We supply bench mass spectrometers and small vacuum chambers. We need a compact turbomolecular vacuum pump that clamps to the chamber and runs with a small backing pump and our own drive converter.

1. Volume is 1,500 pumps a year, at a works cost of 900 euros or less.
2. Nitrogen pumping speed at the inlet is at least 50 L/s.
3. Inlet pressure falls below 1e-6 mbar with the backing pump holding 1.5 mbar.
4. No lubricant vapour may reach the chamber.
5. The inlet is DN 63 ISO-K for claw clamps: 95 mm outside, 12 mm thick, 70 mm recess. The backing connection is DN 16 KF, on the side.
6. Height from the inlet face is at most 145 mm. Mass is at most 2.5 kg.
7. It works in any attitude, in bench air of 10 to 35 °C, without cooling water.
8. The end away from the inlet takes our optional cold plate: four M4 threads on a 67 mm circle.
9. The converter gives three phases, up to 3 kHz and 5 A each. It reads a 10 kohm temperature sensor and stops the drive at 70 °C. Its 15-way D-sub socket, with 4-40 lock threads 33.3 mm apart, is up to 300 mm from the pump. The cable stays fixed to the pump.
10. An M5 connection admits dry purge gas and is sealed when unused.
11. Bearings last at least 8,000 hours and can be renewed without renewing the rotor.
12. A rotor that jams at full speed must not open the pump's wall or throw parts out.

# The design

**What the numbers ask for**

A first blade row of 69 mm over a 34 mm root has 28 cm² of open ring. Nitrogen strikes it at 11.8 L/s per cm², or 334 L/s, so 50 L/s means catching 15 % of the molecules. That needs blade speeds comparable with the gas's own, about 470 m/s. At 72,000 rpm the tips reach π × 0.069 × 1,200 = 260 m/s.

From 1.5 mbar down to 1e-6 mbar the pump must compress 1.5 million times. The other load cases are one bar on the wall (only 0.1 × 40 / 5 = 0.8 MPa at the neck), spin stress, and a sudden stop.

**Layout choices**

| Question | Chosen | Alternative, and why it loses |
|---|---|---|
| Compression | Six blade rows, then a drag drum | Blades alone: estimated at 2e4, so 1.5 mbar leaves 7.5e-5 mbar |
| Drag path | Down outside the drum, back inside it | Both passes in line: 24.5 mm more, or 154.5 mm against 145 |
| Bearings | Two greased ball bearings on the foreline side, rotor overhung | One at each end puts grease in the chamber's vacuum; magnetic bearings and their electronics do not suit 900 euros |
| Body | Aluminium | A stainless housing adds about 160 cm³ × 5.2 g = 0.83 kg, giving 2.9 kg |
| Motor | Four poles, 2,400 Hz | Six poles need 3,600 Hz; the converter stops at 3,000 |

**Six blade rows and a folded drag stage**

The rotor has 24 blades a row, from 40° at the inlet to 18° at the end. Five stator rows lean the other way. Each stator disc lies 1 mm before the next rotor row; its vane tips clear the row before by about 1.1 mm in the flat rows and 1.7 mm in the steep ones.

The 60 mm drum runs 0.3 mm inside twelve helical channels. Gas returns through twelve channels of the other hand on the bearing carrier, 0.2 mm inside the drum. Two 6 mm ducts take it to the side port.

The drum's rim stress is 2,810 × (7,540 × 0.03)² = 144 MPa. The tightest shrink fit brings the hub bore to an equivalent stress of about 310 MPa. That is above the yield of 6061, so the rotor is 7075, which yields at about 500 MPa.

**Holding a rotor that must find its own centre**

The rotating parts weigh about 0.3 kg. The shaft is shrunk into the hub for good, and one nut clamps both inner rings through a sleeve. Two O-rings round the front bearing and two round the rear bearing's steel bush let the rotor settle about its mass centre.

A spring slides the rear outer ring along the bush. Its rate is 73,000 × 1.1⁴ / (8 × 13.4³ × 3) = 1.85 N/mm, so 7.5 mm gives about 14 N, against 3 N of rotor weight. A shoulder 0.3 mm behind the ring catches the rotor if the spring gives.

**Closing the stack and surviving a jam**

Stator halves enter sideways between the rotor rows and drop into recessed rings. Six M4 screws pull the housing onto this stack; 0.5 mm stays open between housing and base, so the stack is the stop. At 2.5 Nm each screw pulls 2.5 / (0.2 × 0.004) = 3.1 kN. Together they put 47 MPa on the 403 mm² of disc rim.

A rotor of 1.0e-4 kg m² stopped from 7,540 rad/s in 1 to 2 ms gives about 375 to 750 Nm. Six screws shear at 6 × 8.78 mm² × 420 MPa × 0.044 m = 970 Nm. Four would give 650 Nm.

**Wires through a vacuum wall**

A glass-sealed feedthrough carries the phases and the sensor. It is clamped on a ledge behind the cable gland, so the gland only grips the cable. At 5 A the plug needs 7.5 A contacts; 3 A ones are too small. About 325 mm of cable hangs free.

**Pieces, materials and processes**

| Piece | Material | Process, and what it asks |
|---|---|---|
| Housing | 6061-T6 | Turned, claw groove milled; bore and stack shoulder in one chucking |
| Base | 6061-T6 | Turned from bar, ports milled; spot faces at the ports |
| Bearing cap, carrier | 6061-T6 | Turned, carrier channels milled; pilot and bearing bore in one chucking |
| Rotor | 7075-T6 | Turned, five-axis milled, balanced; gaps a small cutter reaches |
| Stator halves, 10 | 5052-H32 | Stamped: lanced and bent; two tools serve five rows, which suits the cost better than milling 15,000 halves a year |
| Spacer rings, drag stator | 6061-T6 | Turned, drag channels milled; parallel faces, channels open at both ends |
| Shaft, bush | Stainless 420 | Turned, hardened, ground |
| Sleeve | Stainless 420 | Turned, ground |
| Foreline stub, feedthrough ring | Stainless 304 | Turned, hexagon broached |
| Snap ring, spring | Stainless 301 | Wire bent; wire coiled |
| Fan bracket | 5052-H32 | Laser-cut from 2 mm sheet, bent, tapped; 6 mm slots keep fingers off the blades |
| Motor core, winding | NO20 steel, copper | Stamped and stacked; needle-wound through 2 mm slot mouths |

Bought: hybrid bearings 8 × 16 × 5 and 5 × 16 × 5, sleeved magnet, thermistor, feedthrough, inlet screen, O-rings, screws, bearing nut, purge cover, gland, cable and plug, fan with its supply.

**Order of assembly**

1. Slide the wound stator into the base on heat-curing epoxy. Solder the cable and the stator's leads to the feedthrough outside the port, then turn the stator to reel its leads in. Clamp the feedthrough and cure the epoxy; fit gland, stub and purge screw.
2. Screw in the carrier with the front bearing; fit the drag stator.
3. Shrink the chilled shaft into the warm rotor and pass it through the front bearing. Add sleeve and magnet, rear bearing, nut, spring and cap. Balance with screws in two rings of tapped holes.
4. Build up stator halves and rings, lower the housing, tighten crosswise. Fit screen and snap ring. Screw the fan to its bracket, and the bracket to the base's rim.
5. Wire the plug; test earth, direction and leaks.

**Check against the brief**

| Target | Verdict |
|---|---|
| 1. 900 euros | Not costed; quotes for 1,500 a year must settle it. Ball bearings, stamped stators and turned bar parts serve it; the fan and its supply add cost |
| 2. 50 L/s | To be tested; estimate 55 to 60 through the screen |
| 3. 1e-6 mbar | To be tested; estimated compression 5e8 |
| 4. No lubricant vapour | To be tested; grease and motor lie behind every pumping stage |
| 5. Flanges | Met: 95 mm outside, 12 mm thick, 70 mm recess; DN 16 KF on the side |
| 6. Height, mass | Met: 130 mm of 145, 2.03 kg of 2.5 |
| 7. Attitude | Met along the axis: 14 N against 3 N of weight. Sag on the O-rings with the shaft level is to be tested |
| 7. Air cooling | To be tested. An estimated 15 W over 480 cm² at 10 W/m²K, which takes a light draught, warms the body 31 K, to 66 °C in 35 °C air, close to the 70 °C stop. In still air, at about 6 W/m²K, it would rise 52 K and trip, unless the chamber or the cold plate takes heat. Three grooves supply about 90 cm² of that area. So a 60 mm fan blows at the pump's side: with half the area at 20 W/m²K and half still at 6, the rise is 15 / (0.024 × 20 + 0.024 × 6) = 24 K, which leaves the body at 59 °C. The converter has no output for the fan, so its lead, which is not drawn, runs to a 24 V plug-in supply in the box. A run in 35 °C air must show the winding's sensor below the stop |
| 8. Cold plate | Met: four M4 threads on a 67 mm circle; the bearing cap lies flush in the face, and the fan bracket's screws stay 1 mm below it |
| 9. Converter | Frequency (2,400 of 3,000 Hz) and plug (15-way, lock screws 33.3 mm apart) met; 10 kohm sensor fitted, its curve and the socket's pin order to be asked of the buyer; reach met, 325 mm of cable for 300, with the gland turned toward the socket; phase current to be tested, estimate 4.2 A |
| 10. Purge | Met: M5 under a sealed screw and cover |
| 11. Bearings | Life to be tested. Renewal met: with the nut off, rotor and shaft draw out together, but must be balanced again |
| 12. Jam | To be tested; the screws may bend and are then renewed. First work out whether the wall holds 2.8 kJ of fragments, and the claw clamps up to 750 Nm |

Weak spots, the first two still open:

- The drum's 0.3 mm gap can lose 0.095 to growth and 0.065 each to float, pilots and run-out: 0.29 in all. With 0.01 left, the drag stator's bore must grow, and the compression be worked out again.
- The loosest shrink fit, 0.026 mm, is used up at the hub's thickest section at full speed and 100 °C. The slimmer sections still grip. Shafts and bores must be paired for a tighter least fit, and its grip calculated.
- A new cable or feedthrough is factory work, because the stator's bond must be released.

design.py (build123d, millimetres) builds the pieces and their assembly, and ends with product, the parts list, where each made piece names the folder of its shop programs. Its other words: bodies: what moves as one, the first standing still; joins: how the copies of a body hold; joints: a tree, each at 0 in the pose drawn; springs: their two ends; order: each copy with the way it comes from, and how far; show: about six seconds of the product at work; in_place: wound, tied or threaded where it sits; yearly: how many are made in a year; spec: the ratings, loads, sizes and flows of such a product; turn: leaves its place by turning; harnesses: wires and cables with their ends, holds and runs, cut to length; tolerances: datums, sizes and fits that matter, by piece. Part 1 of 2:

FILE: design.py
"""Compact turbomolecular pump with a drag stage, standing on its inlet flange. The gas travels toward +z."""
from itertools import accumulate
from math import cos, radians, sin, tan

from build123d import *


BODY_D, EDGE, LEAD_IN = 95, 0.3, 0.5
SLIP = 0.02  # play of a pilot, taken off the male part
RPM = 72000  # 260 m/s at the blade tips; the drum bears 145 MPa and, warm, grows 0.1 in its gap of 0.3
# A groove is (root diameter, from, to), a tapped hole (thread, its depth, drilled depth), an O-ring (bore, cord).

# Housing; the inlet is DN 63 ISO-K
HOUSING_H, BARREL_START, INLET_T = 73.5, 29, 12
INLET_BORE, CLAW_D, CLAW_DEEP, CLAW_R = 70, 90, 2, 1.5
NECK_D, NECK_END = 80, 25
SNAP_GROOVE, SCREEN_LEDGE = (71.6, 5, 6.7), (67, 7.3, 9.3)
STACK_Z, STACK_D, STACK_PLAY = 28, 78, 0.05  # the screws draw this shoulder onto the stator stack
NEST_D, NEST_L, NEST_PLAY, NEST_EDGE = 76, 1, 0.1, 0.2  # each ring's recess takes two disc halves, then the next ring
TOP_NEST_L = 0.4  # leaves the first disc proud for the housing's shoulder
TIE_CIRCLE, TIE_ANGLES = 88, (0, 90, 135, 180, 270, 315)
TIE_L, TIE_HOLE, TIE_TAP = 60, 4.5, (4, 11, 13)  # tightened crosswise to 2.5 Nm, which puts 50 MPa on the disc rims

# Base, from the joint face
BASE_Z, BASE_TURN = 74, -8
RIM_H, BASE_H, PAD_D = 50, 56, 80
FIN_ROOT_D, FIN_GAP, FIN_Z = 83, 3.5, (3, 10, 17)
PAD_CIRCLE, PAD_ANGLES, PAD_TAP = 67, (0, 90, 180, 270), (4, 8, 10)
SPIGOT_L, SPIGOT_GROOVE = 8, (75, -5.6, -2.8)
DRAG_SEAT_D, FLOOR = 72, 22
MOTOR_D, MOTOR_SEAT, COIL_ROOM_D, COIL_ROOM_END = 36, 34.5, 35, 40  # leaves a trough for the leads round the end winding
DUCT_D, DUCT_CIRCLE, DUCT_SPREAD = 6, 44, 9  # two ducts lead from inside the drum through the carrier to the foreline

# Ports in the base; their steps are (diameter, depth under the port face)
PORT_Z, PORT_FACE = 35, 45.5
FORELINE_ANGLE, GLAND_ANGLE, PURGE_ANGLE = 18, 70, 225
STUB_THREAD, GLAND_THREAD, PURGE_THREAD = (18, 1), (16, 1.5), (5, 0.8)
THREAD_L, PORT_TAP, HEADER_TAP = 8, 10.5, 16.25
FORELINE_PORT = {"spot face": (25, 0), "seal recess": (22, 1.5), "core hole": (17, 25.5)}
GLAND_PORT = {"spot face": (23, 0), "core hole": (14.5, 18.5), "seal recess": (13, 19.65), "lead passage": (9, 31)}
PURGE_PORT = {"well": (14, 6), "seal recess": (8, 6.75), "core hole": (4.2, 31)}
PORTS = [(FORELINE_ANGLE, FORELINE_PORT, STUB_THREAD, PORT_TAP), (GLAND_ANGLE, GLAND_PORT, GLAND_THREAD, HEADER_TAP),
         (PURGE_ANGLE, PURGE_PORT, PURGE_THREAD, PURGE_PORT["well"][1] + PORT_TAP)]
DUCT_ANGLES = FORELINE_ANGLE - DUCT_SPREAD, FORELINE_ANGLE + DUCT_SPREAD

# Foreline stub, from the port face; the flange is DN 16 KF
KF_D, KF_RIM, KF_TAPER, KF_RECESS_D, KF_RECESS = 30, 3, 15, 17.2, 2.5
STUB_L, STUB_NECK_D, STUB_HEX = 17.5, 19, 12
STUB_COLLAR_D, STUB_COLLAR_L = 24, 6.5
STUB_RELIEF = (16.6, -2, 0)
KF_BACK = STUB_L - KF_RIM - (KF_D - STUB_NECK_D) / 2 * tan(radians(KF_TAPER))

# Inlet screen and its snap ring
SCREEN_D, SCREEN_OPEN_D, SCREEN_T = 69.6, 66, 0.6
MESH_OPENING, MESH_WIRE = 1.4, 0.2  # 77 % open
SNAP_WIRE, SNAP_ARC, SNAP_EAR_R, SNAP_EAR = 1.6, 335, 4, 3
SNAP_R = (SNAP_GROOVE[0] - SNAP_WIRE) / 2

# Stator discs
DISC_D, DISC_T, DISC_SPLIT, DISC_RIM, HUB_GAP = 75.7, 0.5, 0.1, 2, 0.8
VANES, VANE_PITCH, VANE_END = 16, 11, 34
SPOKE, LANCE, BEND_R, BEND_K = 1, 0.03, 0.5, 0.38  # the vanes are lanced, so that no slot lets gas back
NOTCHES, NOTCH_W, NOTCH_R, NOTCH_MOUTH = 3, 4, 35.5, 0.8  # gas that creeps back behind the rings returns through the rim, under a chamfer
VANE_START = (180 - VANES * VANE_PITCH) / 2
STEEP = {"hub": 32, "angle": 25, "pitch": 9.5}  # rotor hub that it rings, vane angle, distance from the disc before
FLAT = {"hub": 44, "angle": 20, "pitch": 7}
STAGES = [STEEP, STEEP, FLAT, FLAT, FLAT]
DISC_Z = list(accumulate([stage["pitch"] for stage in STAGES[1:]], initial=STACK_Z))

# Rotor, from its inlet face
ROTOR_Z, ROTOR_D, ROTOR_L = 18, 69, 76.5
BLADES, ROW_GAP = 24, 1
# Height, blade angle, root diameter, blade thickness; the long first blades are thicker, to ring well above twice the speed
ROWS = [(6, 40, 34, 0.8), (4, 25, 40, 0.6), (2.5, 20, 48, 0.6), *3 * [(2.5, 18, 53, 0.6)]]
ROW_Z = [0] + [z + DISC_T + ROW_GAP - ROTOR_Z for z in DISC_Z]
DRUM_D, DRUM_BORE, DRUM_START, DRUM_FLOOR = 60, 56, 47, 50
HUB_BORE, HUB_START, HUB_END, HUB_MOUTH = 10, 12, 36, 1
WELL_D, BELL_D = 20, 32
BALANCE_CIRCLE, BALANCE_GAP, BALANCE_HOLES, BALANCE_TAP = 26, 3, 8, (3, 5, 6.5)

# Drag stator, from its inlet face. The gas runs along the drum's outside, and back along its inside over the carrier
DRAG_L, DRAG_START, DRAG_GAP, RETURN_GAP = 35.5, 5, 0.3, 0.2
CHANNELS, CHANNEL_LEAD, CHANNEL_W, CHANNEL_DEEP, RETURN_DEEP = 12, 48, 3, 2, 1.5
DRAG_Z = DISC_Z[-1] + DISC_T
DRAG_FLANGE = BASE_Z - SPIGOT_L - DRAG_Z
DRAG_BORE = DRUM_D + 2 * DRAG_GAP

# Bearings. The front one floats in two O-rings; the rear one slides in a steel bush, which floats in two more
BEARING_D, BEARING_W, FLOAT = 16, 5, 0.1
FRONT_RING_D, REAR_RING_D, RING_GAP, BALL_D = 10.6, 8.5, 0.3, 1.6
DAMPER_DEEP, DAMPER_W, DAMPER_AT = 1.3, 2, (1.1, 3.9)  # squeezed 13 %
SPRING_D, SPRING_WIRE, SPRING_COILS = 14.5, 1.1, 3
SPRING_FREE, SPRING_FITTED = 15, 7.5

# Bearing bush, from the bearing's front face
BUSH_D, BUSH_BORE, BUSH_MOUTH, BUSH_FLOOR_T, BUSH_HOLE = 18, 16.01, 1, 1, 10
SPRING_POCKET_D, END_FLOAT = 14.8, 0.3
SPRING_FLOOR = BEARING_W + SPRING_FITTED
BUSH_END = SPRING_FLOOR + BUSH_FLOOR_T

# Bearing carrier, from the face that lies on the base's floor
CARRIER_L, CARRIER_D, CARRIER_BORE, CARRIER_PILOT = 40, 28, 20, 2
CARRIER_LIP, CARRIER_LIP_D, CARRIER_SEAT_L = 2, 13, 6.5
RETURN_D, RETURN_L = DRUM_BORE - 2 * RETURN_GAP, 26
CARRIER_ROOM_D, CARRIER_ROOM, BREATHER_D, BREATHER_Z = 31, 2.5, 3, -29
CARRIER_CIRCLE, CARRIER_ANGLES = 43, (110, 210, 330)  # uneven, so that it fits only with the ducts in line
CARRIER_SCREW_L, CARRIER_SINK = 25, (6.2, 6)
SMALL_SCREW_L, SMALL_HOLE, SMALL_TAP, SCREW_VENT = 8, 3.4, (3, 6.2, 7.7), 0.8
FRONT_BEARING_Z = BASE_Z + FLOOR - CARRIER_L + CARRIER_LIP

# Bearing cap, from the face that lies in the base's recess
CAP_RECESS_D, CAP_D, CAP_SINK = 40, 39.5, (6.2, 3.3)
CAP_CIRCLE, CAP_ANGLES = 30, (30, 150, 270)
CAP_T, CAP_PILOT_D, CAP_PILOT_L, CAP_GROOVE = 6, 24, 11, (21.7, -3.4, -1.4)
CAP_FLOOR, PULLER_THREAD = 4, 4  # the screw holes are tapped a size larger, to pull the cap by
CAP_Z = BASE_Z + BASE_H - CAP_T
REAR_BEARING_Z = CAP_Z + CAP_FLOOR - BUSH_END

# Motor with four poles and six teeth
MAGNET_D, MAGNET_BORE, MAGNET_L = 14.5, 10, 12
CORE_D, CORE_L, CORE_BORE, YOKE_BORE = 35.9, 10, 15.5, 29
TEETH, TOOTH_W, SHOE_D, SLOT_MOUTH = 6, 4, 18, 2
COIL_AT, COIL_L, COIL_BUILD, SENSOR = 9.1, 4.3, 2, (1.6, 3, 2.5)  # the winding needle has the slot mouth's width between two coils
COIL_OUT, COIL_END = 14, 3.5  # radius and height of the end windings
CORE_Z = BASE_Z + MOTOR_SEAT - CORE_L
MAGNET_Z = CORE_Z - (MAGNET_L - CORE_L) / 2
LEAD_R, LEAD_Z = (COIL_OUT + COIL_ROOM_D / 2) / 2, CORE_L + COIL_END / 2
SENSOR_TOOTH, PHASE_TOOTH, BOND_TOOTH = 1, 1.5, 2  # where the leads start and are bonded; tooth 0 faces the cable port

# Feedthrough and the threaded ring that clamps it, from the port's ledge
HEADER_D, HEADER_T, HEADER_SPIGOT, HEADER_PLAY = 14.2, 4.5, 2, 0.1
PIN_CIRCLE, CUP_D, CUP_BORE, CUP_L = 5.5, 1.5, 1.1, 2.5
PINS = ["PE", "NTC1", "U", "V", "W", "NTC2"]  # the first is welded to the body, on the air side only; the others pass through glass
AIR_CUPS, VACUUM_CUPS = HEADER_T + CUP_L, -HEADER_SPIGOT - CUP_L
RING_L, RING_KEY = 5.5, 10

# Shaft, from its head. It is shrunk into the rotor for good; bearings and sleeve slide on from the tail, and one nut clamps them
HEAD_D, HEAD_T, HEAD_FLATS, SHAFT_L, CENTRE_HOLE = 14, 3, 11, 98.5, 1.7
SHRINK = 0.04  # 0.026 at the least; full speed takes 0.009 to 0.016 of it, and a rotor at 100 C another 0.01
SLIDE = 0.005  # off the journals, so that the inner rings slide on by hand
FRONT_JOURNAL, REAR_JOURNAL, REAR_THREAD, REAR_RELIEF = 8, 5, (5, 0.8), (3.8, 91.3, 92.5)
SHAFT_Z = ROTOR_Z + HUB_START - HEAD_T
SHAFT_STEPS = [  # diameter, where it ends
    (HEAD_D, HEAD_T), (HUB_BORE + SHRINK, FRONT_BEARING_Z - SHAFT_Z), (FRONT_JOURNAL - SLIDE, MAGNET_Z + MAGNET_L + 1 - SHAFT_Z),
    (REAR_JOURNAL - SLIDE, SHAFT_L)]

# Shaft sleeve, from the front bearing
SLEEVE_D, SLEEVE_HOLE, SLEEVE_FLOOR_T, SLEEVE_CHAMFER = 12, 5.2, 2.5, 0.8
SLEEVE_Z = FRONT_BEARING_Z + BEARING_W
SLEEVE_L, MAGNET_SEAT = REAR_BEARING_Z - SLEEVE_Z, MAGNET_Z - SLEEVE_Z

O_RINGS = {"Housing": (75, 2), "Cap": (21.5, 1.5), "Stub": (18, 2), "Damping": (BEARING_D, 1.5), "Bush": (BUSH_D, 1.5),
           "Feedthrough": (9, 1.5), "Purge": (6, 1)}

# Purge cover, cable gland with its bend guard, and 15-way D-sub plug
COVER_D, COVER_T = 20, 2
COVER_SHANK, COVER_RIB, COVER_RIBS = 5.5, 0.2, (-2.5, -4)
GLAND_AF, GLAND_L, CABLE_D = 19, 24, 7.5
GLAND_BORE, GLAND_GRIP = 10.5, 8  # the jacket ends behind the grip, and the cores spread out in the bore
GUARD_R, GUARD_BEND, GUARD_TURNS, GUARD_TIP = 68, 27, 5, 7
HOOD_W, HOOD_L, HOOD_T = 39, 30, 15
HOOD_FRONT, HOOD_WAIST, HOOD_BACK_W = 12.5, (14, 15), 19
HOOD_SCREWS, LOCK_PITCH, BOOT_L = [(14.5, -9.5), (14.5, 9.5)], 33.3, 24
SHELL_MOUTH, SHELL_R, SHELL_T = (26.2, 8.36), 2.5, 0.4  # DA-15 plug: 25.25 x 8.36 inside, over the round corners
PLUG_AT = Location((-23.5, -93, HOOD_T / 2), (0, 0, 29))

# Fan, and the bracket that holds it on the base's rim between two housing screws; x points outward from the pump's axis, z = 0 is the rim
FAN_ANGLE, FAN_SPREAD, FAN_FACE, FAN_Z = 157.5, 9, 60, -34
FAN_W, FAN_T, FAN_PITCH, FAN_HOLE, FAN_BORE, FAN_HUB, FAN_SCREW_L = 60, 15, 50, 4.5, 57, 30, 20
BRACKET_T, BRACKET_BEND, BRACKET_START, BRACKET_W = 2, 2, 40.3, 24  # clears the cold plate's pad and the screw heads
GRILLE_D, GRILLE_SLOT, GRILLE_PITCH, GRILLE_SLOTS = 54, 6, 7.5, 7

# Wiring: each net's colour and its pin in the plug
PHASES = {"U": ("brown", 1), "V": ("black", 2), "W": ("grey", 3)}
EARTH = {"PE": ("green-yellow", 5)}
SENSOR_PAIR = {"NTC1": ("white", 8), "NTC2": ("blue", 15)}
PHASE_AMPS, SENSOR_AMPS, CONTACT_AMPS = 4.2, 0.001, 7.5  # the phases carry this much only during run-up
CABLE_LOOP, CABLE_WAY = 330, [[90, 99, 100], [132, 104, 58], [128, 88, 12], [82, 32, 4], [54, -28, 4]]  # from the bend guard to the boot

PITCH = {3: 0.5, 4: 0.7}
CUT = Mode.SUBTRACT
FLIP, ALONG_X = Rot(180, 0, 0), Rot(0, 90, 0)


def boss(d, z0, z1, mode=Mode.ADD):
    """A cylinder on the z axis, between two heights."""
    with Locations((0, 0, (z0 + z1) / 2)):
        Cylinder(d / 2, abs(z1 - z0), mode=mode)


def bore(d, z0, z1):
    boss(d, z0, z1, CUT)


def turned(*points, mode=Mode.ADD):
    """Revolves a section of (diameter, z) points."""
    with BuildSketch(Plane.XZ) as section:
        Polygon(*[(d / 2, z) for d, z in points], align=None)
    revolve(section.sketch, Axis.Z, mode=mode)


def groove(mouth_d, root_d, z0, z1):
    turned((mouth_d, z0), (root_d, z0), (root_d, z1), (mouth_d, z1), mode=CUT)


def hexagon(across_flats, z0, z1, mode=Mode.ADD):
    with BuildSketch(Plane.XY.offset(z0)) as section:
        RegularPolygon(across_flats / 2, 6, major_radius=False)
    extrude(section.sketch, z1 - z0, mode=mode)


def tapped(thread, deep, drilled, way=-1):
    """A blind tapped hole from z = 0."""
    bore(thread, 0, way * deep)
    bore(thread - PITCH[thread], 0, way * drilled)


def rims(piece, *places):
    """The circular edges at these (diameter, z)."""
    return [e for e in piece.edges().filter_by(GeomType.CIRCLE) for d, z in places
            if abs(2 * e.radius - d) < 1e-3 and (e.arc_center - Vector(0, 0, z)).length < 1e-3]


def on_circle(d, angles, z=0):
    return [(d / 2 * cos(radians(a)), d / 2 * sin(radians(a)), z) for a in angles]


def port(angle):
    """The middle of a port's face in the base, z pointing outward."""
    return Rot(0, 0, angle) * Pos(PORT_FACE, 0, PORT_Z) * Rot(0, 90, 0)


def damper_grooves(ring_d, bearing_z):
    return [(ring_d + 2 * DAMPER_DEEP, bearing_z + at - DAMPER_W / 2, bearing_z + at + DAMPER_W / 2) for at in DAMPER_AT]


def drag_channel(d, deep, start, lefthand=False):
    """One turn of a helical channel in a wall of this diameter."""
    with BuildPart() as channel:
        with BuildLine():
            Helix(CHANNEL_LEAD, CHANNEL_LEAD, d / 2, center=(0, 0, start), lefthand=lefthand)
        with BuildSketch(Plane.XZ), Locations((d / 2, start)):
            Rectangle(2 * deep, CHANNEL_W, align=(Align.CENTER, Align.MIN))
        sweep(is_frenet=True)
    return channel.part


def make_housing():
    with BuildPart() as housing:
        boss(BODY_D, 0, HOUSING_H)
        turned((BODY_D, INLET_T), (NECK_D, INLET_T), (NECK_D, NECK_END), (BODY_D, BARREL_START), mode=CUT)
        groove(CLAW_D, NECK_D, INLET_T - CLAW_DEEP, INLET_T)
        fillet(rims(housing, (CLAW_D, INLET_T - CLAW_DEEP), (NECK_D, INLET_T - CLAW_DEEP)), CLAW_R)
        bore(INLET_BORE, 0, SCREEN_LEDGE[1])
        bore(*SCREEN_LEDGE)
        bore(INLET_BORE, SCREEN_LEDGE[2], STACK_Z)
        bore(STACK_D, STACK_Z, HOUSING_H)
        groove(INLET_BORE, *SNAP_GROOVE)
        chamfer(rims(housing, (BODY_D, 0), (STACK_D, HOUSING_H)), 2 * LEAD_IN)
        chamfer(rims(housing, (INLET_BORE, 0), (BODY_D, INLET_T), (BODY_D, HOUSING_H)), EDGE)
        with Locations(*on_circle(TIE_CIRCLE, TIE_ANGLES, HOUSING_H)):
            tapped(*TIE_TAP)
    return housing.part


def make_base():
    with BuildPart() as base:
        boss(BODY_D, 0, RIM_H)
        boss(PAD_D, RIM_H, BASE_H)
        boss(STACK_D - STACK_PLAY, -SPIGOT_L, 0)
        groove(STACK_D, *SPIGOT_GROOVE)
        for z in FIN_Z:
            groove(BODY_D, FIN_ROOT_D, z, z + FIN_GAP)
            chamfer(rims(base, (BODY_D, z), (BODY_D, z + FIN_GAP)), EDGE)
        for d, end in (DRAG_SEAT_D, FLOOR), (MOTOR_D, MOTOR_SEAT), (COIL_ROOM_D, COIL_ROOM_END), (CAP_PILOT_D, BASE_H):
            bore(d, -SPIGOT_L, end)
        bore(CAP_RECESS_D, BASE_H - CAP_T, BASE_H)
        chamfer(rims(base, (BODY_D, 0), (BODY_D, RIM_H), (PAD_D, BASE_H), (CAP_RECESS_D, BASE_H)), EDGE)
        chamfer(rims(base, (STACK_D - STACK_PLAY, -SPIGOT_L), (DRAG_SEAT_D, -SPIGOT_L), (MOTOR_D, FLOOR), (CAP_PILOT_D, BASE_H - CAP_T)), LEAD_IN)
        with Locations(*on_circle(TIE_CIRCLE, TIE_ANGLES)):
            bore(TIE_HOLE, 0, RIM_H)
        with Locations(*on_circle(PAD_CIRCLE, PAD_ANGLES, BASE_H)):
            tapped(*PAD_TAP)
        with Locations(*on_circle(TIE_CIRCLE, (FAN_ANGLE - FAN_SPREAD, FAN_ANGLE + FAN_SPREAD), RIM_H)):
            tapped(*SMALL_TAP)
        with Locations(*on_circle(CAP_CIRCLE, CAP_ANGLES, BASE_H - CAP_T)):
            tapped(*SMALL_TAP)
        with Locations(*on_circle(CARRIER_CIRCLE, CARRIER_ANGLES, FLOOR)):
            tapped(*SMALL_TAP, way=1)
        for angle, steps, thread, deep in PORTS:
            with Locations(port(angle)):
                for d, depth in *steps.values(), (thread[0], deep):
                    bore(d, -depth, BODY_D / 2 - PORT_FACE + 1)
        with Locations(*on_circle(DUCT_CIRCLE, DUCT_ANGLES)):
            bore(DUCT_D, FLOOR, PORT_Z)
    return base.part


def make_bearing_cap():
    with BuildPart() as cap:
        boss(CAP_D, 0, CAP_T)
        boss(CAP_PILOT_D - SLIP, -CAP_PILOT_L, 0)
        groove(CAP_PILOT_D, *CAP_GROOVE)
        bore(BUSH_D + FLOAT, -CAP_PILOT_L, CAP_FLOOR)
        for damper in damper_grooves(BUSH_D, REAR_BEARING_Z - CAP_Z):
            groove(BUSH_D, *damper)
        chamfer(rims(cap, (CAP_PILOT_D - SLIP, -CAP_PILOT_L), (BUSH_D + FLOAT, -CAP_PILOT_L), (CAP_D, 0)), LEAD_IN)
        chamfer(rims(cap, (CAP_D, CAP_T)), EDGE)
        with Locations(*on_circle(CAP_CIRCLE, CAP_ANGLES, CAP_T)):
            CounterBoreHole(PULLER_THREAD / 2, CAP_SINK[0] / 2, CAP_SINK[1])
    return cap.part


def make_bearing_bush():
    """The spring holds it on the cap's floor, and pushes the outer ring along its ground bore."""
    with BuildPart() as bush:
        boss(BUSH_D, -BUSH_MOUTH, BUSH_END)
        bore(BUSH_BORE, -BUSH_MOUTH, BEARING_W + END_FLOAT)  # its shoulder stops the rotor if the spring gives
        bore(SPRING_POCKET_D, 0, SPRING_FLOOR)
        bore(BUSH_HOLE, 0, BUSH_END)
        chamfer(rims(bush, (BUSH_D, BUSH_END)), LEAD_IN)
        chamfer(rims(bush, (BUSH_BORE, -BUSH_MOUTH)), EDGE)
    return bush.part


def make_bearing_carrier():
    lip = CARRIER_LIP - CARRIER_L
    channel = drag_channel(RETURN_D, RETURN_DEEP, -CARRIER_L, lefthand=True)  # the drum drags the gas back toward its floor
    with BuildPart() as carrier:
        boss(CARRIER_D, -CARRIER_L, 0)
        boss(RETURN_D, -RETURN_L, 0)
        boss(MOTOR_D - SLIP, 0, CARRIER_PILOT)
        for d, start in (CARRIER_LIP_D, -CARRIER_L), (BEARING_D + FLOAT, lip), (CARRIER_BORE, lip + CARRIER_SEAT_L), (CARRIER_ROOM_D, -CARRIER_ROOM):
            bore(d, start, CARRIER_PILOT)
        for damper in damper_grooves(BEARING_D, lip):
            groove(BEARING_D, *damper)
        chamfer(rims(carrier, (MOTOR_D - SLIP, CARRIER_PILOT), (BEARING_D + FLOAT, lip + CARRIER_SEAT_L), (CARRIER_D, -CARRIER_L)), LEAD_IN)
        with Locations(*on_circle(CARRIER_CIRCLE, CARRIER_ANGLES, -RETURN_L)), Locations(FLIP):
            CounterBoreHole(SMALL_HOLE / 2, CARRIER_SINK[0] / 2, CARRIER_SINK[1])
        with Locations(*on_circle(DUCT_CIRCLE, DUCT_ANGLES)):
            Hole(DUCT_D / 2)
        with Locations(Location((0, 0, BREATHER_Z), (-90, 0, 0))):  # the motor room breathes here, not through the bearing
            bore(BREATHER_D, 0, CARRIER_D)
        with PolarLocations(0, CHANNELS):
            add(channel, mode=CUT)
    return carrier.part


def row_gaps():
    """The groove behind each of the rotor's rows: hub diameter, from, to."""
    hubs = [stage["hub"] for stage in STAGES] + [ROWS[-1][2]]
    return [(hub, z + row[0], end) for hub, row, z, end in zip(hubs, ROWS, ROW_Z, [*ROW_Z[1:], DRUM_START])]


def balance_places():
    """Two rings of tapped holes that a key reaches on the mounted rotor, z outward: in the inlet face, and in the hub between two rows."""
    hub, start, end = row_gaps()[BALANCE_GAP]
    firsts = Pos(BALANCE_CIRCLE / 2, 0, 0) * FLIP, Pos(hub / 2, 0, (start + end) / 2) * ALONG_X
    return [Rot(0, 0, 360 * k / BALANCE_HOLES) * first for first in firsts for k in range(BALANCE_HOLES)]


def make_blade(height, angle, root_d, thickness):
    """One rotor blade along +x, its leading edge toward +y and the inlet."""
    with BuildPart() as blade:
        with BuildSketch(Plane.YZ.offset(root_d / 2 - 1)), Locations((0, height / 2)):
            Rectangle(height / sin(radians(angle)), thickness, rotation=-angle)
        extrude(amount=ROTOR_D / 2)
        with Locations(Rot(0, 0, 180)):
            boss(ROTOR_D, 0, height, Mode.INTERSECT)
    return blade.part


def make_rotor():
    with BuildPart() as rotor:
        for z, (height, _, root_d, _) in zip(ROW_Z, ROWS):
            boss(root_d, z, z + height)
        for hub in row_gaps():
            boss(*hub)
        boss(DRUM_D, DRUM_START, ROTOR_L)
        bore(WELL_D, 0, HUB_START)
        bore(HUB_BORE, HUB_START, HUB_END)
        bore(BELL_D, HUB_END, ROTOR_L)
        bore(DRUM_BORE, DRUM_FLOOR, ROTOR_L)
        chamfer(rims(rotor, (DRUM_D, ROTOR_L), (DRUM_BORE, ROTOR_L)), EDGE)
        chamfer(rims(rotor, (HUB_BORE, HUB_START)), HUB_MOUTH)
        with Locations(*balance_places()):
            tapped(*BALANCE_TAP)
        for z, row in zip(ROW_Z, ROWS):
            blade = make_blade(*row)
            with Locations((0, 0, z)), PolarLocations(0, BLADES):
                add(blade)
    return rotor.part


def vane_window(stage):
    """Where a vane's window begins and ends along its spoke."""
    return stage["hub"] / 2 + HUB_GAP + DISC_RIM, VANE_END


def vane_reach(x, short=0):
    """Distance from a spoke's middle to the next spoke's edge, or to a line so far short of it."""
    return x * tan(radians(VANE_PITCH)) - (SPOKE / 2 + short) / cos(radians(VANE_PITCH))


def bend_allowance(stage):
    return radians(stage["angle"]) * (BEND_R + BEND_K * DISC_T)


def make_vane(stage):
    """One stator vane, bent up from the edge of a spoke along +x."""
    inner, outer = vane_window(stage)
    inner, outer = inner + LANCE, outer - LANCE
    bend = Axis((0, SPOKE / 2, DISC_T + BEND_R), (1, 0, 0))
    with BuildPart() as vane:
        with BuildSketch(Plane.XZ.offset(-SPOKE / 2)), Locations((inner, 0)):
            Rectangle(outer - inner, DISC_T, align=Align.MIN)
        revolve(axis=bend, revolution_arc=stage["angle"])
        with BuildSketch(mode=Mode.PRIVATE) as leaf:
            Polygon((inner, SPOKE / 2), (outer, SPOKE / 2), *[(x, vane_reach(x, LANCE) - bend_allowance(stage)) for x in (outer, inner)], align=None)
        extrude(leaf.sketch.rotate(bend, stage["angle"]), DISC_T)
    return vane.part


def make_stator_half(stage):
    # The vanes are bent up from narrow spokes instead of twisted on webs
    inner, outer = vane_window(stage)
    vane = make_vane(stage)
    with BuildPart() as half:
        with BuildSketch():
            Circle(DISC_D / 2)
            Circle(inner - DISC_RIM, mode=CUT)
            split(bisect_by=Plane.ZX.offset(DISC_SPLIT))
            with PolarLocations(0, VANES, VANE_START, VANES * VANE_PITCH):
                Polygon((inner, SPOKE / 2), (outer, SPOKE / 2), (outer, vane_reach(outer)), (inner, vane_reach(inner)), align=None, mode=CUT)
            with PolarLocations(NOTCH_R + NOTCH_W / 2, NOTCHES, 90 / NOTCHES, 180):
                RectangleRounded(NOTCH_W, NOTCH_W, DISC_T, mode=CUT)
        extrude(amount=DISC_T)
        with PolarLocations(0, VANES, VANE_START, VANES * VANE_PITCH):
            add(vane)
    return half.part


def make_steep_stator_half():
    return make_stator_half(STEEP)


def make_flat_stator_half():
    return make_stator_half(FLAT)


def make_spacer(stage, nest):
    length, shoulder = stage["pitch"] - DISC_T, stage["pitch"] - NEST_L - NEST_EDGE
    with BuildPart() as spacer:
        boss(STACK_D - STACK_PLAY, -nest, shoulder)
        boss(NEST_D - NEST_PLAY, shoulder, length)
        bore(NEST_D, -nest, 0)
        bore(INLET_BORE, 0, length)
        chamfer(rims(spacer, (STACK_D - STACK_PLAY, -nest), (NEST_D - NEST_PLAY, length)), NEST_EDGE)
        chamfer(rims(spacer, (INLET_BORE, 0)), NOTCH_MOUTH)
    return spacer.part


def make_long_spacer():
    return make_spacer(STEEP, TOP_NEST_L)


def make_short_spacer():
    return make_spacer(FLAT, NEST_L)


def make_drag_stator():
    channel = drag_channel(DRAG_BORE, CHANNEL_DEEP, 0)  # right-handed, so that the drum drags the gas toward the base
    with BuildPart() as stator:
        boss(STACK_D - STACK_PLAY, -NEST_L, DRAG_FLANGE)
        boss(DRAG_SEAT_D - SLIP, DRAG_FLANGE, DRAG_L)
        bore(NEST_D, -NEST_L, 0)
        bore(INLET_BORE, 0, DRAG_START)
        bore(DRAG_BORE, 0, DRAG_L)
        chamfer(rims(stator, (STACK_D - STACK_PLAY, -NEST_L)), NEST_EDGE)
        chamfer(rims(stator, (DRAG_SEAT_D - SLIP, DRAG_L)), EDGE)
        chamfer(rims(stator, (INLET_BORE, 0)), NOTCH_MOUTH)
        with PolarLocations(0, CHANNELS):
            add(channel, mode=CUT)
    return stator.part


def make_shaft():
    with BuildPart() as shaft:
        for d, end in SHAFT_STEPS:
            boss(d, 0, end)
        groove(HEAD_D, *REAR_RELIEF)
        with Locations(Pos(), Pos(0, 0, SHAFT_L) * FLIP):
            Cone(CENTRE_HOLE * tan(radians(30)), 0, CENTRE_HOLE, align=(Align.CENTER, Align.CENTER, Align.MIN), mode=CUT)
        chamfer(rims(shaft, (HEAD_D, 0), *SHAFT_STEPS[2:]), LEAD_IN)
        with PolarLocations(HEAD_FLATS / 2, 2):  # the flats hold the shaft against its nut, and vent the hub's mouth
            Box(HEAD_D, HEAD_D, HEAD_T, align=(Align.MIN, Align.CENTER, Align.MIN), mode=CUT)
    return shaft.part


def make_tube(outside, inside, length):
    with BuildPart() as tube:
        boss(outside, 0, length)
        bore(inside, 0, length)
    return tube.part


def make_shaft_sleeve():
    """Carries the magnet and spaces the bearings; its chamfered ends touch only the inner rings."""
    with BuildPart() as sleeve:
        boss(SLEEVE_D, 0, MAGNET_SEAT)
        boss(MAGNET_BORE - SLIP, MAGNET_SEAT, SLEEVE_L)
        bore(FRONT_JOURNAL, 0, SLEEVE_L - SLEEVE_FLOOR_T)
        bore(SLEEVE_HOLE, 0, SLEEVE_L)
        chamfer(rims(sleeve, (SLEEVE_D, 0), (MAGNET_BORE - SLIP, SLEEVE_L)), SLEEVE_CHAMFER)
    return sleeve.part


def make_preload_spring():
    return make_tube(SPRING_D, SPRING_D - 2 * SPRING_WIRE, SPRING_FITTED)


def make_motor_core():
    with BuildPart() as core:
        with BuildSketch():
            Circle(CORE_D / 2)
            Circle(YOKE_BORE / 2, mode=CUT)
            with PolarLocations(YOKE_BORE / 4, TEETH):
                Rectangle(YOKE_BORE / 2 + 1, TOOTH_W)
            Circle(SHOE_D / 2)
            Circle(CORE_BORE / 2, mode=CUT)
            with PolarLocations(SHOE_D / 2, TEETH, 180 / TEETH):
                Rectangle(2 * SLOT_MOUTH, SLOT_MOUTH, mode=CUT)
        extrude(amount=CORE_L)
    return core.part


def make_motor_winding():
    """The room that six needle-wound coils fill. Each phase is two opposite coils; links and star point are laced into the end windings."""
    with BuildPart() as winding:
        boss(2 * COIL_OUT, -COIL_END, CORE_L + COIL_END)
        bore(2 * COIL_AT, -COIL_END, CORE_L + COIL_END)
        bore(CORE_D, 0, CORE_L)
        with BuildSketch(), PolarLocations(COIL_AT + COIL_L / 2, TEETH):
            Rectangle(COIL_L, TOOTH_W + 2 * COIL_BUILD)
            Rectangle(COIL_L, TOOTH_W, mode=CUT)
        extrude(amount=CORE_L)
    return winding.part


def make_feedthrough_ring():
    """Passes over the cable, as does the hollow key that turns it."""
    with BuildPart() as ring:
        boss(GLAND_THREAD[0], 0, RING_L)
        chamfer(rims(ring, (GLAND_THREAD[0], 0), (GLAND_THREAD[0], RING_L)), LEAD_IN)
        hexagon(RING_KEY, 0, RING_L, CUT)
    return ring.part


def make_foreline_stub():
    with BuildPart() as stub:
        boss(STUB_THREAD[0], -THREAD_L, 0)
        groove(STUB_THREAD[0], *STUB_RELIEF)
        boss(STUB_COLLAR_D, 0, STUB_COLLAR_L)
        turned((0, 0), (STUB_NECK_D, 0), (STUB_NECK_D, KF_BACK), (KF_D, STUB_L - KF_RIM), (KF_D, STUB_L), (0, STUB_L))
        bore(KF_RECESS_D, STUB_L - KF_RECESS, STUB_L)
        chamfer(rims(stub, (STUB_THREAD[0], -THREAD_L), (STUB_COLLAR_D, STUB_COLLAR_L)), LEAD_IN)
        chamfer(rims(stub, (KF_D, STUB_L)), EDGE)
        hexagon(STUB_HEX, -THREAD_L, STUB_L, CUT)  # the gas passage also takes the key
    return stub.part


def make_snap_ring():
    """One end is bent inward, to lift it out by."""
    with BuildPart() as ring:
        with BuildLine():
            hoop = CenterArc((0, 0), SNAP_R, 0, SNAP_ARC)
            bend = JernArc(hoop @ 1, hoop % 1, SNAP_EAR_R, 90)
            Line(bend @ 1, bend @ 1 + SNAP_EAR * (bend % 1))
        with BuildSketch(Plane.XZ), Locations((SNAP_R, 0)):
            Circle(SNAP_WIRE / 2)
        sweep()
    return ring.part


def make_fan_bracket():
    """Its tab lies on the base's rim; its plate carries the fan, and is slotted to keep fingers off the blades."""
    inner = FAN_FACE - BRACKET_T
    with BuildPart() as bracket:
        with BuildSketch(Plane.XZ) as section:
            Polygon((BRACKET_START, 0), (inner, 0), (inner, FAN_Z), (FAN_FACE, FAN_Z), (FAN_FACE, BRACKET_T), (BRACKET_START, BRACKET_T), align=None)
            for x, z, r in (inner, 0, BRACKET_BEND), (FAN_FACE, BRACKET_T, BRACKET_BEND + BRACKET_T):
                fillet(section.vertices().sort_by_distance((x, z, 0))[:1], r)
        extrude(amount=BRACKET_W / 2, both=True)
        with BuildSketch(Plane.YZ.offset(inner)), Locations((0, FAN_Z)):
            RectangleRounded(FAN_W, FAN_W, 4)
        extrude(amount=BRACKET_T)
        with BuildSketch(Plane.YZ.offset(inner)), Locations((0, FAN_Z)):
            with GridLocations(GRILLE_PITCH, 0, GRILLE_SLOTS, 1):
                Rectangle(GRILLE_SLOT, GRILLE_D)
            Circle(GRILLE_D / 2, mode=Mode.INTERSECT)
            with GridLocations(FAN_PITCH, FAN_PITCH, 2, 2):
                Circle(2)  # tapped M4
        extrude(amount=BRACKET_T, mode=CUT)
        with Locations(*on_circle(TIE_CIRCLE, (-FAN_SPREAD, FAN_SPREAD))):
            bore(SMALL_HOLE, 0, BRACKET_T)
    return bracket.part


# Bought parts

def make_inlet_screen():
    pitch = MESH_OPENING + MESH_WIRE
    with BuildPart() as screen:
        boss(2 * SCREEN_D, 0, SCREEN_T)
        bore(SCREEN_OPEN_D, 0, SCREEN_T)
        for plane, z in (Plane.XZ, 0.3 * SCREEN_T), (Plane.YZ, 0.7 * SCREEN_T):
            with BuildSketch(plane), Locations((0, z)), GridLocations(pitch, 0, int(SCREEN_OPEN_D / pitch), 1):
                Circle(MESH_WIRE / 2)
            extrude(amount=SCREEN_D / 2, both=True)
        boss(SCREEN_D, 0, SCREEN_T, Mode.INTERSECT)
    return screen.part


def make_screw(d, length, head_d, head_h, key, crown, vented=False):
    with BuildPart() as screw:
        boss(d, -length, 0)
        boss(head_d, 0, head_h)
        chamfer(rims(screw, (d, -length)), 0.12 * d)
        fillet(rims(screw, (head_d, head_h)), crown)
        hexagon(key, 0.45 * head_h, head_h, CUT)
        if vented:
            bore(SCREW_VENT, -length, head_h)
    return screw.part


def make_set_screw():
    with BuildPart() as screw:
        boss(3, -4, 0)
        hexagon(1.5, -1.5, 0, CUT)
        bore(SCREW_VENT, -4, 0)
    return screw.part


def make_nut(d, across_flats, height):
    with BuildPart() as nut:
        hexagon(across_flats, 0, height)
        turned((d, 0), (across_flats, 0), (across_flats + 2.5, 1), (across_flats + 2.5, height - 1), (across_flats, height), (d, height), mode=Mode.INTERSECT)
    return nut.part


def make_inner_ring(inside, shoulder):
    with BuildPart() as ring:
        boss(shoulder, 0, BEARING_W)
        bore(inside, 0, BEARING_W)
        with Locations((0, 0, BEARING_W / 2)):
            Torus((shoulder + RING_GAP) / 2, BALL_D / 2)  # the row of balls
    return ring.part


def make_outer_ring(shoulder):
    with BuildPart() as ring:
        boss(BEARING_D, 0, BEARING_W)
        bore(shoulder + 2 * RING_GAP, 0, BEARING_W)
        chamfer(rims(ring, (BEARING_D, 0), (BEARING_D, BEARING_W)), EDGE)
        with Locations((0, 0, BEARING_W / 2)):
            Torus((shoulder + RING_GAP) / 2, BALL_D / 2 + 0.02, mode=CUT)
    return ring.part


def make_o_ring(name):
    inside, cord = O_RINGS[name]
    with BuildPart() as ring:
        Torus((inside + cord) / 2, cord / 2)
    return ring.part


def make_sensor():
    with BuildPart() as sensor:
        Box(*SENSOR, align=(Align.MIN, Align.CENTER, Align.CENTER))
    return sensor.part


def cup(net):
    """The axis of one pin of the feedthrough."""
    return Rot(0, 0, 360 * PINS.index(net) / len(PINS)) * Pos(PIN_CIRCLE / 2, 0, 0)


def make_feedthrough():
    """Goes onto the port's ledge without turning. Its solder cups stand free on both sides."""
    spigot_d = GLAND_PORT["lead passage"][0] - HEADER_PLAY
    with BuildPart() as header:
        boss(HEADER_D, 0, HEADER_T)
        boss(spigot_d, -HEADER_SPIGOT, 0)
        chamfer(rims(header, (spigot_d, -HEADER_SPIGOT)), LEAD_IN)
        for nets, root, tip in (PINS, HEADER_T, AIR_CUPS), (PINS[1:], -HEADER_SPIGOT, VACUUM_CUPS):
            with Locations(*map(cup, nets)):
                boss(CUP_D, root, tip)
                bore(CUP_BORE, root, tip)
    return header.part


def make_purge_cover():
    well_d = PURGE_PORT["well"][0]
    with BuildPart() as cover:
        boss(COVER_D, 0, COVER_T)
        fillet(rims(cover, (COVER_D, COVER_T)), 1.5)
        boss(well_d - 1, -COVER_SHANK, 0)
        for z in COVER_RIBS:
            turned((well_d - 1, z), (well_d + 2 * COVER_RIB, z), (well_d - 1, z - 1.2))
        bore(well_d - 3, -COVER_SHANK, 0)
    return cover.part


def on_guard(share):
    """A place along the bend guard's curved axis."""
    return Pos(0, -GUARD_R, GLAND_L) * Rot(share * GUARD_BEND, 0, 0) * Pos(0, GUARD_R, 0)


def make_cooling_fan():
    """Blows toward -z; drawn in one piece with its finger guard."""
    with BuildPart() as fan:
        with BuildSketch():
            RectangleRounded(FAN_W, FAN_W, 4)
            Circle(FAN_BORE / 2, mode=CUT)
            with GridLocations(FAN_PITCH, FAN_PITCH, 2, 2):
                Circle(FAN_HOLE / 2, mode=CUT)
        extrude(amount=FAN_T)
        boss(FAN_HUB, 1.5, FAN_T)
        with Locations((0, 0, 6.5)), PolarLocations(20.5, 7):
            Box(14, 1, 12, rotation=(50, 0, 0))
        with BuildSketch(Plane.XY.offset(FAN_T - 1.5)):
            for d in 48, 39:
                Circle(d / 2)
                Circle(d / 2 - 1, mode=CUT)
            Rectangle(FAN_BORE + 1, 1.5)
            Rectangle(1.5, FAN_BORE + 1)
        extrude(amount=1.5)
    return fan.part


def make_gland():
    with BuildPart() as gland:
        hexagon(GLAND_AF, 0, 4)
        hexagon(GLAND_AF, 9, 19)
        turned((0, 0), (21.5, 0), (21.5, 17.5), (GLAND_AF, 19), (0, 19), mode=Mode.INTERSECT)
        boss(GLAND_THREAD[0], -THREAD_L, 9)
        turned((0, 19), (18.5, 19), (17.5, GLAND_L), (0, GLAND_L))
        shares = [k / (12 * GUARD_TURNS) for k in range(-4, 12 * GUARD_TURNS + 6)]
        with BuildLine():
            spiral = Spline([(on_guard(s) * Rot(0, 0, 360 * GUARD_TURNS * s) * Pos(6.5 - 0.8 * s, 0, 0)).position for s in shares])
        with BuildSketch(Plane(spiral @ 0, z_dir=spiral % 0)):
            Circle(1.8)
        sweep(is_frenet=True)
        bore(CABLE_D, -THREAD_L, GLAND_L)
        bore(GLAND_BORE, -THREAD_L, GLAND_L - GLAND_GRIP)
        with Locations(on_guard(1)):
            boss(15.5, 0, GUARD_TIP)
            bore(CABLE_D, 0, GUARD_TIP)
    return gland.part


def make_plug_hood():
    side = [(0, HOOD_W / 2), (HOOD_FRONT, HOOD_W / 2), HOOD_WAIST, (HOOD_L, HOOD_BACK_W / 2)]
    with BuildPart() as hood:
        with BuildSketch() as outline:
            Polygon(*[(x, -y) for x, y in side], *reversed(side), align=None)
            fillet(outline.vertices(), 1.5)
        extrude(amount=HOOD_T / 2, both=True)
        fillet(hood.edges().filter_by(Plane.XY), 1)
        Box(3, SHELL_MOUTH[0], HOOD_T, mode=CUT)
        with Locations((HOOD_SCREWS[0][0], 0, HOOD_T / 2)):  # sunk disc with a bar across it
            bore(15, -1, 0)
            Box(5, 15, 1, align=(Align.CENTER, Align.CENTER, Align.MAX))
        with Locations(*[(x, y, HOOD_T / 2) for x, y in HOOD_SCREWS]):
            CounterBoreHole(1.25, 2.7, 2, 11)
        with Locations(*[Location((0, y * LOCK_PITCH / 2, 0), (0, 90, 0)) for y in (-1, 1)]):
            bore(2.8, 0, HOOD_L)
    return hood.part


def make_plug_shell():
    with BuildSketch() as mouth:
        Trapezoid(*SHELL_MOUTH, 80)
        fillet(mouth.vertices(), SHELL_R)
    with BuildPart() as shell:
        with BuildSketch(Plane.YZ.offset(1.5)):
            add(mouth.sketch)
            offset(amount=SHELL_T)
        extrude(amount=-9)
        with BuildSketch(Plane.YZ.offset(-1.5)):
            add(mouth.sketch)
            for pins, y in (8, -1.42), (7, 1.42):
                with Locations((0, y)), GridLocations(2.74, 0, pins, 1):
                    Circle(0.5, mode=CUT)
        extrude(amount=-6, mode=CUT)
    return shell.part


def make_plug_screw():
    with BuildPart() as screw:
        boss(2.5, -8, 0)
        boss(4.8, 0, 1.8)
        fillet(rims(screw, (4.8, 1.8)), 0.8)
        with Locations((0, 0, 1.8)), PolarLocations(0, 2, angular_range=180):  # cross recess
            Box(2.8, 0.6, 2.4, mode=CUT)
    return screw.part


def make_thumbscrew():
    with BuildPart() as screw:
        boss(2.8, -4.5, 31)
        turned((0, 31), (2.8, 31), (5, 32.5), (5, 37.5), (0, 37.5))
        with Locations((0, 0, 37.5)):
            Box(6, 0.8, 2, mode=CUT)
        with Locations((0, 0, 35)), PolarLocations(2.5, 18):  # straight knurl
            Box(0.35, 0.35, 6, rotation=(0, 0, 45), mode=CUT)
    return screw.part


def make_plug_boot():
    with BuildPart() as boot:
        turned((CABLE_D, 0), (11.5, 0), (9, BOOT_L), (CABLE_D, BOOT_L))
    return boot.part


ON_BASE = Location((0, 0, BASE_Z), (0, 0, BASE_TURN))
FORELINE_AT, GLAND_AT, PURGE_AT = (ON_BASE * port(angle) for angle, *_ in PORTS)
HEADER_AT = GLAND_AT * Pos(0, 0, -GLAND_PORT["core hole"][1])
BOOT_AT = PLUG_AT * Pos(HOOD_L, 0, 0) * ALONG_X
PURGE_SEAT = PURGE_AT * Pos(0, 0, -PURGE_PORT["well"][1])
BRACKET_AT = ON_BASE * Rot(0, 0, FAN_ANGLE) * Pos(0, 0, RIM_H)
FAN_AT = BRACKET_AT * Pos(FAN_FACE, 0, FAN_Z) * ALONG_X


def tooth(k):
    return Pos(0, 0, CORE_Z) * Rot(0, 0, BASE_TURN + GLAND_ANGLE + k * 360 / TEETH)


def middle(a_groove):
    return Pos(0, 0, (a_groove[1] + a_groove[2]) / 2)


def half_places(kind):
    """Vanes point to the inlet; the split turns a quarter from disc to disc."""
    return [Pos(0, 0, z + DISC_T) * Rot(0, 0, 90 * k + side) * FLIP
            for k, (z, stage) in enumerate(zip(DISC_Z, STAGES)) if stage is kind for side in (0, 180)]

if __name__ == "__main__":
    steep_half, flat_half, short_spacer = make_steep_stator_half(), make_flat_stator_half(), make_short_spacer()
    tie_screw = make_screw(4, TIE_L, 7, 4, 3, 0.4)
    cap_screw = make_screw(3, SMALL_SCREW_L, 5.5, 3, 2.5, 0.3)
    carrier_screw = make_screw(3, CARRIER_SCREW_L, 5.5, 3, 2.5, 0.3, vented=True)
    damper, bush_ring, set_screw = make_o_ring("Damping"), make_o_ring("Bush"), make_set_screw()
    hood_screw, thumbscrew = make_plug_screw(), make_thumbscrew()
    fan_screw = make_screw(4, FAN_SCREW_L, 7, 4, 3, 0.4)
    bracket_screw = make_screw(3, SMALL_SCREW_L, 5.5, 3, 2.5, 0.3)
    assembly = Compound(children=[
        Rot(0, 0, BASE_TURN) * make_housing(),  # Housing-1
        ON_BASE * make_base(),  # Base-1
        ON_BASE * middle(SPIGOT_GROOVE) * make_o_ring("Housing"),  # Housing O-ring-1
        *[ON_BASE * Pos(p) * tie_screw for p in on_circle(TIE_CIRCLE, TIE_ANGLES, RIM_H)],  # Housing screw
        Pos(0, 0, SNAP_GROOVE[1] + SNAP_WIRE) * make_inlet_screen(),  # Inlet screen-1
        Pos(0, 0, SNAP_GROOVE[1] + SNAP_WIRE / 2) * make_snap_ring(),  # Snap ring-1
        *[place * steep_half for place in half_places(STEEP)],  # Steep stator half
        *[place * flat_half for place in half_places(FLAT)],  # Flat stator half
        Pos(0, 0, DISC_Z[0] + DISC_T) * make_long_spacer(),  # Long spacer-1
        *[Pos(0, 0, z + DISC_T) * short_spacer for z in DISC_Z[1:-1]],  # Short spacer
        Pos(0, 0, DRAG_Z) * make_drag_stator(),  # Drag stator-1
        Pos(0, 0, ROTOR_Z) * make_rotor(),  # Rotor-1
        *[Pos(0, 0, ROTOR_Z) * place * set_screw for place in balance_places()[::BALANCE_HOLES // 2]],  # Balance screw, thread lock
        Pos(0, 0, SHAFT_Z) * make_shaft(),  # Shaft-1
        Pos(0, 0, SLEEVE_Z) * make_shaft_sleeve(),  # Shaft sleeve-1
        Pos(0, 0, FRONT_BEARING_Z) * make_inner_ring(FRONT_JOURNAL, FRONT_RING_D),  # Front bearing inner-1
        Pos(0, 0, FRONT_BEARING_Z) * make_outer_ring(FRONT_RING_D),  # Front bearing outer-1
        Pos(0, 0, REAR_BEARING_Z) * make_inner_ring(REAR_JOURNAL, REAR_RING_D),  # Rear bearing inner-1
        Pos(0, 0, REAR_BEARING_Z) * make_outer_ring(REAR_RING_D),  # Rear bearing outer-1
        *[Pos(0, 0, FRONT_BEARING_Z + at) * damper for at in DAMPER_AT],  # Damping O-ring
        Pos(0, 0, REAR_BEARING_Z) * make_bearing_bush(),  # Bearing bush-1
        *[Pos(0, 0, REAR_BEARING_Z + at) * bush_ring for at in DAMPER_AT],  # Bush O-ring
        Pos(0, 0, REAR_BEARING_Z + BEARING_W) * make_nut(5, 8, 4.7),  # Bearing nut, thread lock-1
        Pos(0, 0, REAR_BEARING_Z + BEARING_W) * make_preload_spring(),  # Preload spring-1
        ON_BASE * Pos(0, 0, FLOOR) * make_bearing_carrier(),  # Bearing carrier-1
        *[ON_BASE * Pos(p) * FLIP * carrier_screw for p in on_circle(CARRIER_CIRCLE, CARRIER_ANGLES, FLOOR - RETURN_L + CARRIER_SINK[1])],  # Carrier screw
        ON_BASE * Pos(0, 0, BASE_H - CAP_T) * make_bearing_cap(),  # Bearing cap-1
        Pos(0, 0, CAP_Z) * middle(CAP_GROOVE) * make_o_ring("Cap"),  # Cap O-ring-1
        *[ON_BASE * Pos(p) * cap_screw for p in on_circle(CAP_CIRCLE, CAP_ANGLES, BASE_H - CAP_SINK[1])],  # Cap screw
        Pos(0, 0, MAGNET_Z) * make_tube(MAGNET_D, MAGNET_BORE, MAGNET_L),  # Motor magnet-1
        tooth(0) * make_motor_core(),  # Motor core-1
        tooth(0) * make_motor_winding(),  # Motor winding-1
        tooth(SENSOR_TOOTH) * Pos(COIL_OUT, 0, LEAD_Z) * make_sensor(),  # Thermistor-1
        HEADER_AT * make_feedthrough(),  # Feedthrough-1
        GLAND_AT * Pos(0, 0, -(GLAND_PORT["core hole"][1] + GLAND_PORT["seal recess"][1]) / 2) * make_o_ring("Feedthrough"),  # Feedthrough O-ring-1
        HEADER_AT * Pos(0, 0, HEADER_T) * make_feedthrough_ring(),  # Feedthrough ring-1
        GLAND_AT * make_gland(),  # Cable gland-1
        FORELINE_AT * make_foreline_stub(),  # Foreline stub-1
        FORELINE_AT * Pos(0, 0, -FORELINE_PORT["seal recess"][1] / 2) * make_o_ring("Stub"),  # Stub O-ring-1
        PURGE_SEAT * make_screw(5, 8, 9.5, 2.75, 3, 2.3),  # Purge screw-1
        PURGE_AT * Pos(0, 0, -(PURGE_PORT["well"][1] + PURGE_PORT["seal recess"][1]) / 2) * make_o_ring("Purge"),  # Purge O-ring-1
        PURGE_AT * Pos(0, 0, BODY_D / 2 - PORT_FACE) * make_purge_cover(),  # Purge cover-1
        BRACKET_AT * make_fan_bracket(),  # Fan bracket-1
        FAN_AT * make_cooling_fan(),  # Cooling fan-1
        *[FAN_AT * Pos(x * FAN_PITCH / 2, y * FAN_PITCH / 2, FAN_T) * fan_screw for x in (-1, 1) for y in (-1, 1)],  # Fan screw
        *[BRACKET_AT * Pos(p) * bracket_screw for p in on_circle(TIE_CIRCLE, (-FAN_SPREAD, FAN_SPREAD), BRACKET_T)],  # Fan bracket screw
        PLUG_AT * make_plug_hood(),  # Plug hood-1
        PLUG_AT * make_plug_shell(),  # Plug shell-1
        BOOT_AT * make_plug_boot(),  # Plug boot-1
        *[PLUG_AT * Pos(x, y, HOOD_T / 2 - 2) * hood_screw for x, y in HOOD_SCREWS],  # Plug screw
        *[PLUG_AT * Pos(0, y * LOCK_PITCH / 2, 0) * ALONG_X * thumbscrew for y in (-1, 1)],  # Plug thumbscrew
    ])


def made(folder, material, finish, **more):
    return {"folder": folder, "material": material, "finish": finish, **more}


def stainless(name):
    return {"bought": name, "material": "stainless steel 304", "finish": "stainless steel"}


def bearing(inside):
    name = f"hybrid angular-contact ball bearing {inside}x{BEARING_D}x{BEARING_W}, Si3N4 balls, vacuum grease, 100000 rpm"
    return {"bought": name, "material": "stainless steel 440C", "finish": "stainless steel", "grams": 2}


def thread(size, z0, z1, male=True, place=Location()):
    return {"male": male, "d": size[0], "pitch": size[1], "from": point(place, z0), "to": point(place, z1)}


def point(place, z=0):
    return list((place * Pos(0, 0, z)).position)


def way(place, sign=1):
    return list(place.z_axis.direction * sign)


def copies(name, last, first=1):
    return [f"{name}-{k}" for k in range(first, last + 1)]


def put(names, side, travel):
    return {"put": [names] if isinstance(names, str) else names, "from": side, "travel": travel}


def in_trough(k, radius=LEAD_R):
    """A place beside the end winding at tooth k, z pointing the way that the leads run."""
    return tooth(k) * Pos(radius, 0, LEAD_Z) * Rot(-90, 0, 0)


def hold(by, place, z=0, **more):
    return {"by": by, "at": point(place, z), "along": way(place), **more}


def wire_end(on, by, place, z=0, sign=1, **more):
    return {"on": on, "by": by, "at": point(place, z), "out": way(place, sign), **more}


def in_cups(nets, z, sign):
    """One side of the feedthrough. Each joint is washed, and covered by a PVDF shrink sleeve."""
    return wire_end("Feedthrough-1", "solder", HEADER_AT, z, sign, pins={net: point(HEADER_AT * cup(net), z) for net in nets})


def motor_leads():
    """The stator's own leads, in a glass-fibre braid. Their slack lies round the end winding, in a trough whose slit to the shaft is too narrow for them."""
    trough = [point(in_trough(k / 2)) for k in range(2 * BOND_TOOTH + 1, 2 * TEETH)]
    sources = ("winding", PHASES, "AWG22", PHASE_AMPS), ("thermistor", SENSOR_PAIR, "AWG28", SENSOR_AMPS)
    return {
        "name": "Motor leads", "after": "Thermistor-1",
        "ends": {"winding": wire_end("Motor winding-1", "lead", in_trough(PHASE_TOOTH, COIL_OUT) * Rot(0, 15, 0), row=UP, pitch=1.15),
                 "thermistor": wire_end("Thermistor-1", "lead", in_trough(SENSOR_TOOTH, COIL_OUT + SENSOR[0] / 2), SENSOR[1] / 2, row=UP, pitch=0.8),
                 "vacuum side": in_cups(PINS[1:], VACUUM_CUPS, -1)},
        "holds": {"bond": hold("glue", in_trough(BOND_TOOTH), on="Motor winding-1")},  # vacuum epoxy, soaked through the braid's end
        "runs": [["winding", 8, "bond"], {"via": ["thermistor", 15, "bond"], "cover": "twisted"},
                 {"via": ["bond", 70, *trough, "vacuum side"], "cover": "white braid"}],
        "wires": [[net, f"{source}.{k}", f"vacuum side.{net}", f"{size} PTFE {nets[net][0]}", amps]
                  for source, nets, size, amps in sources for k, net in enumerate(nets, 1)]}
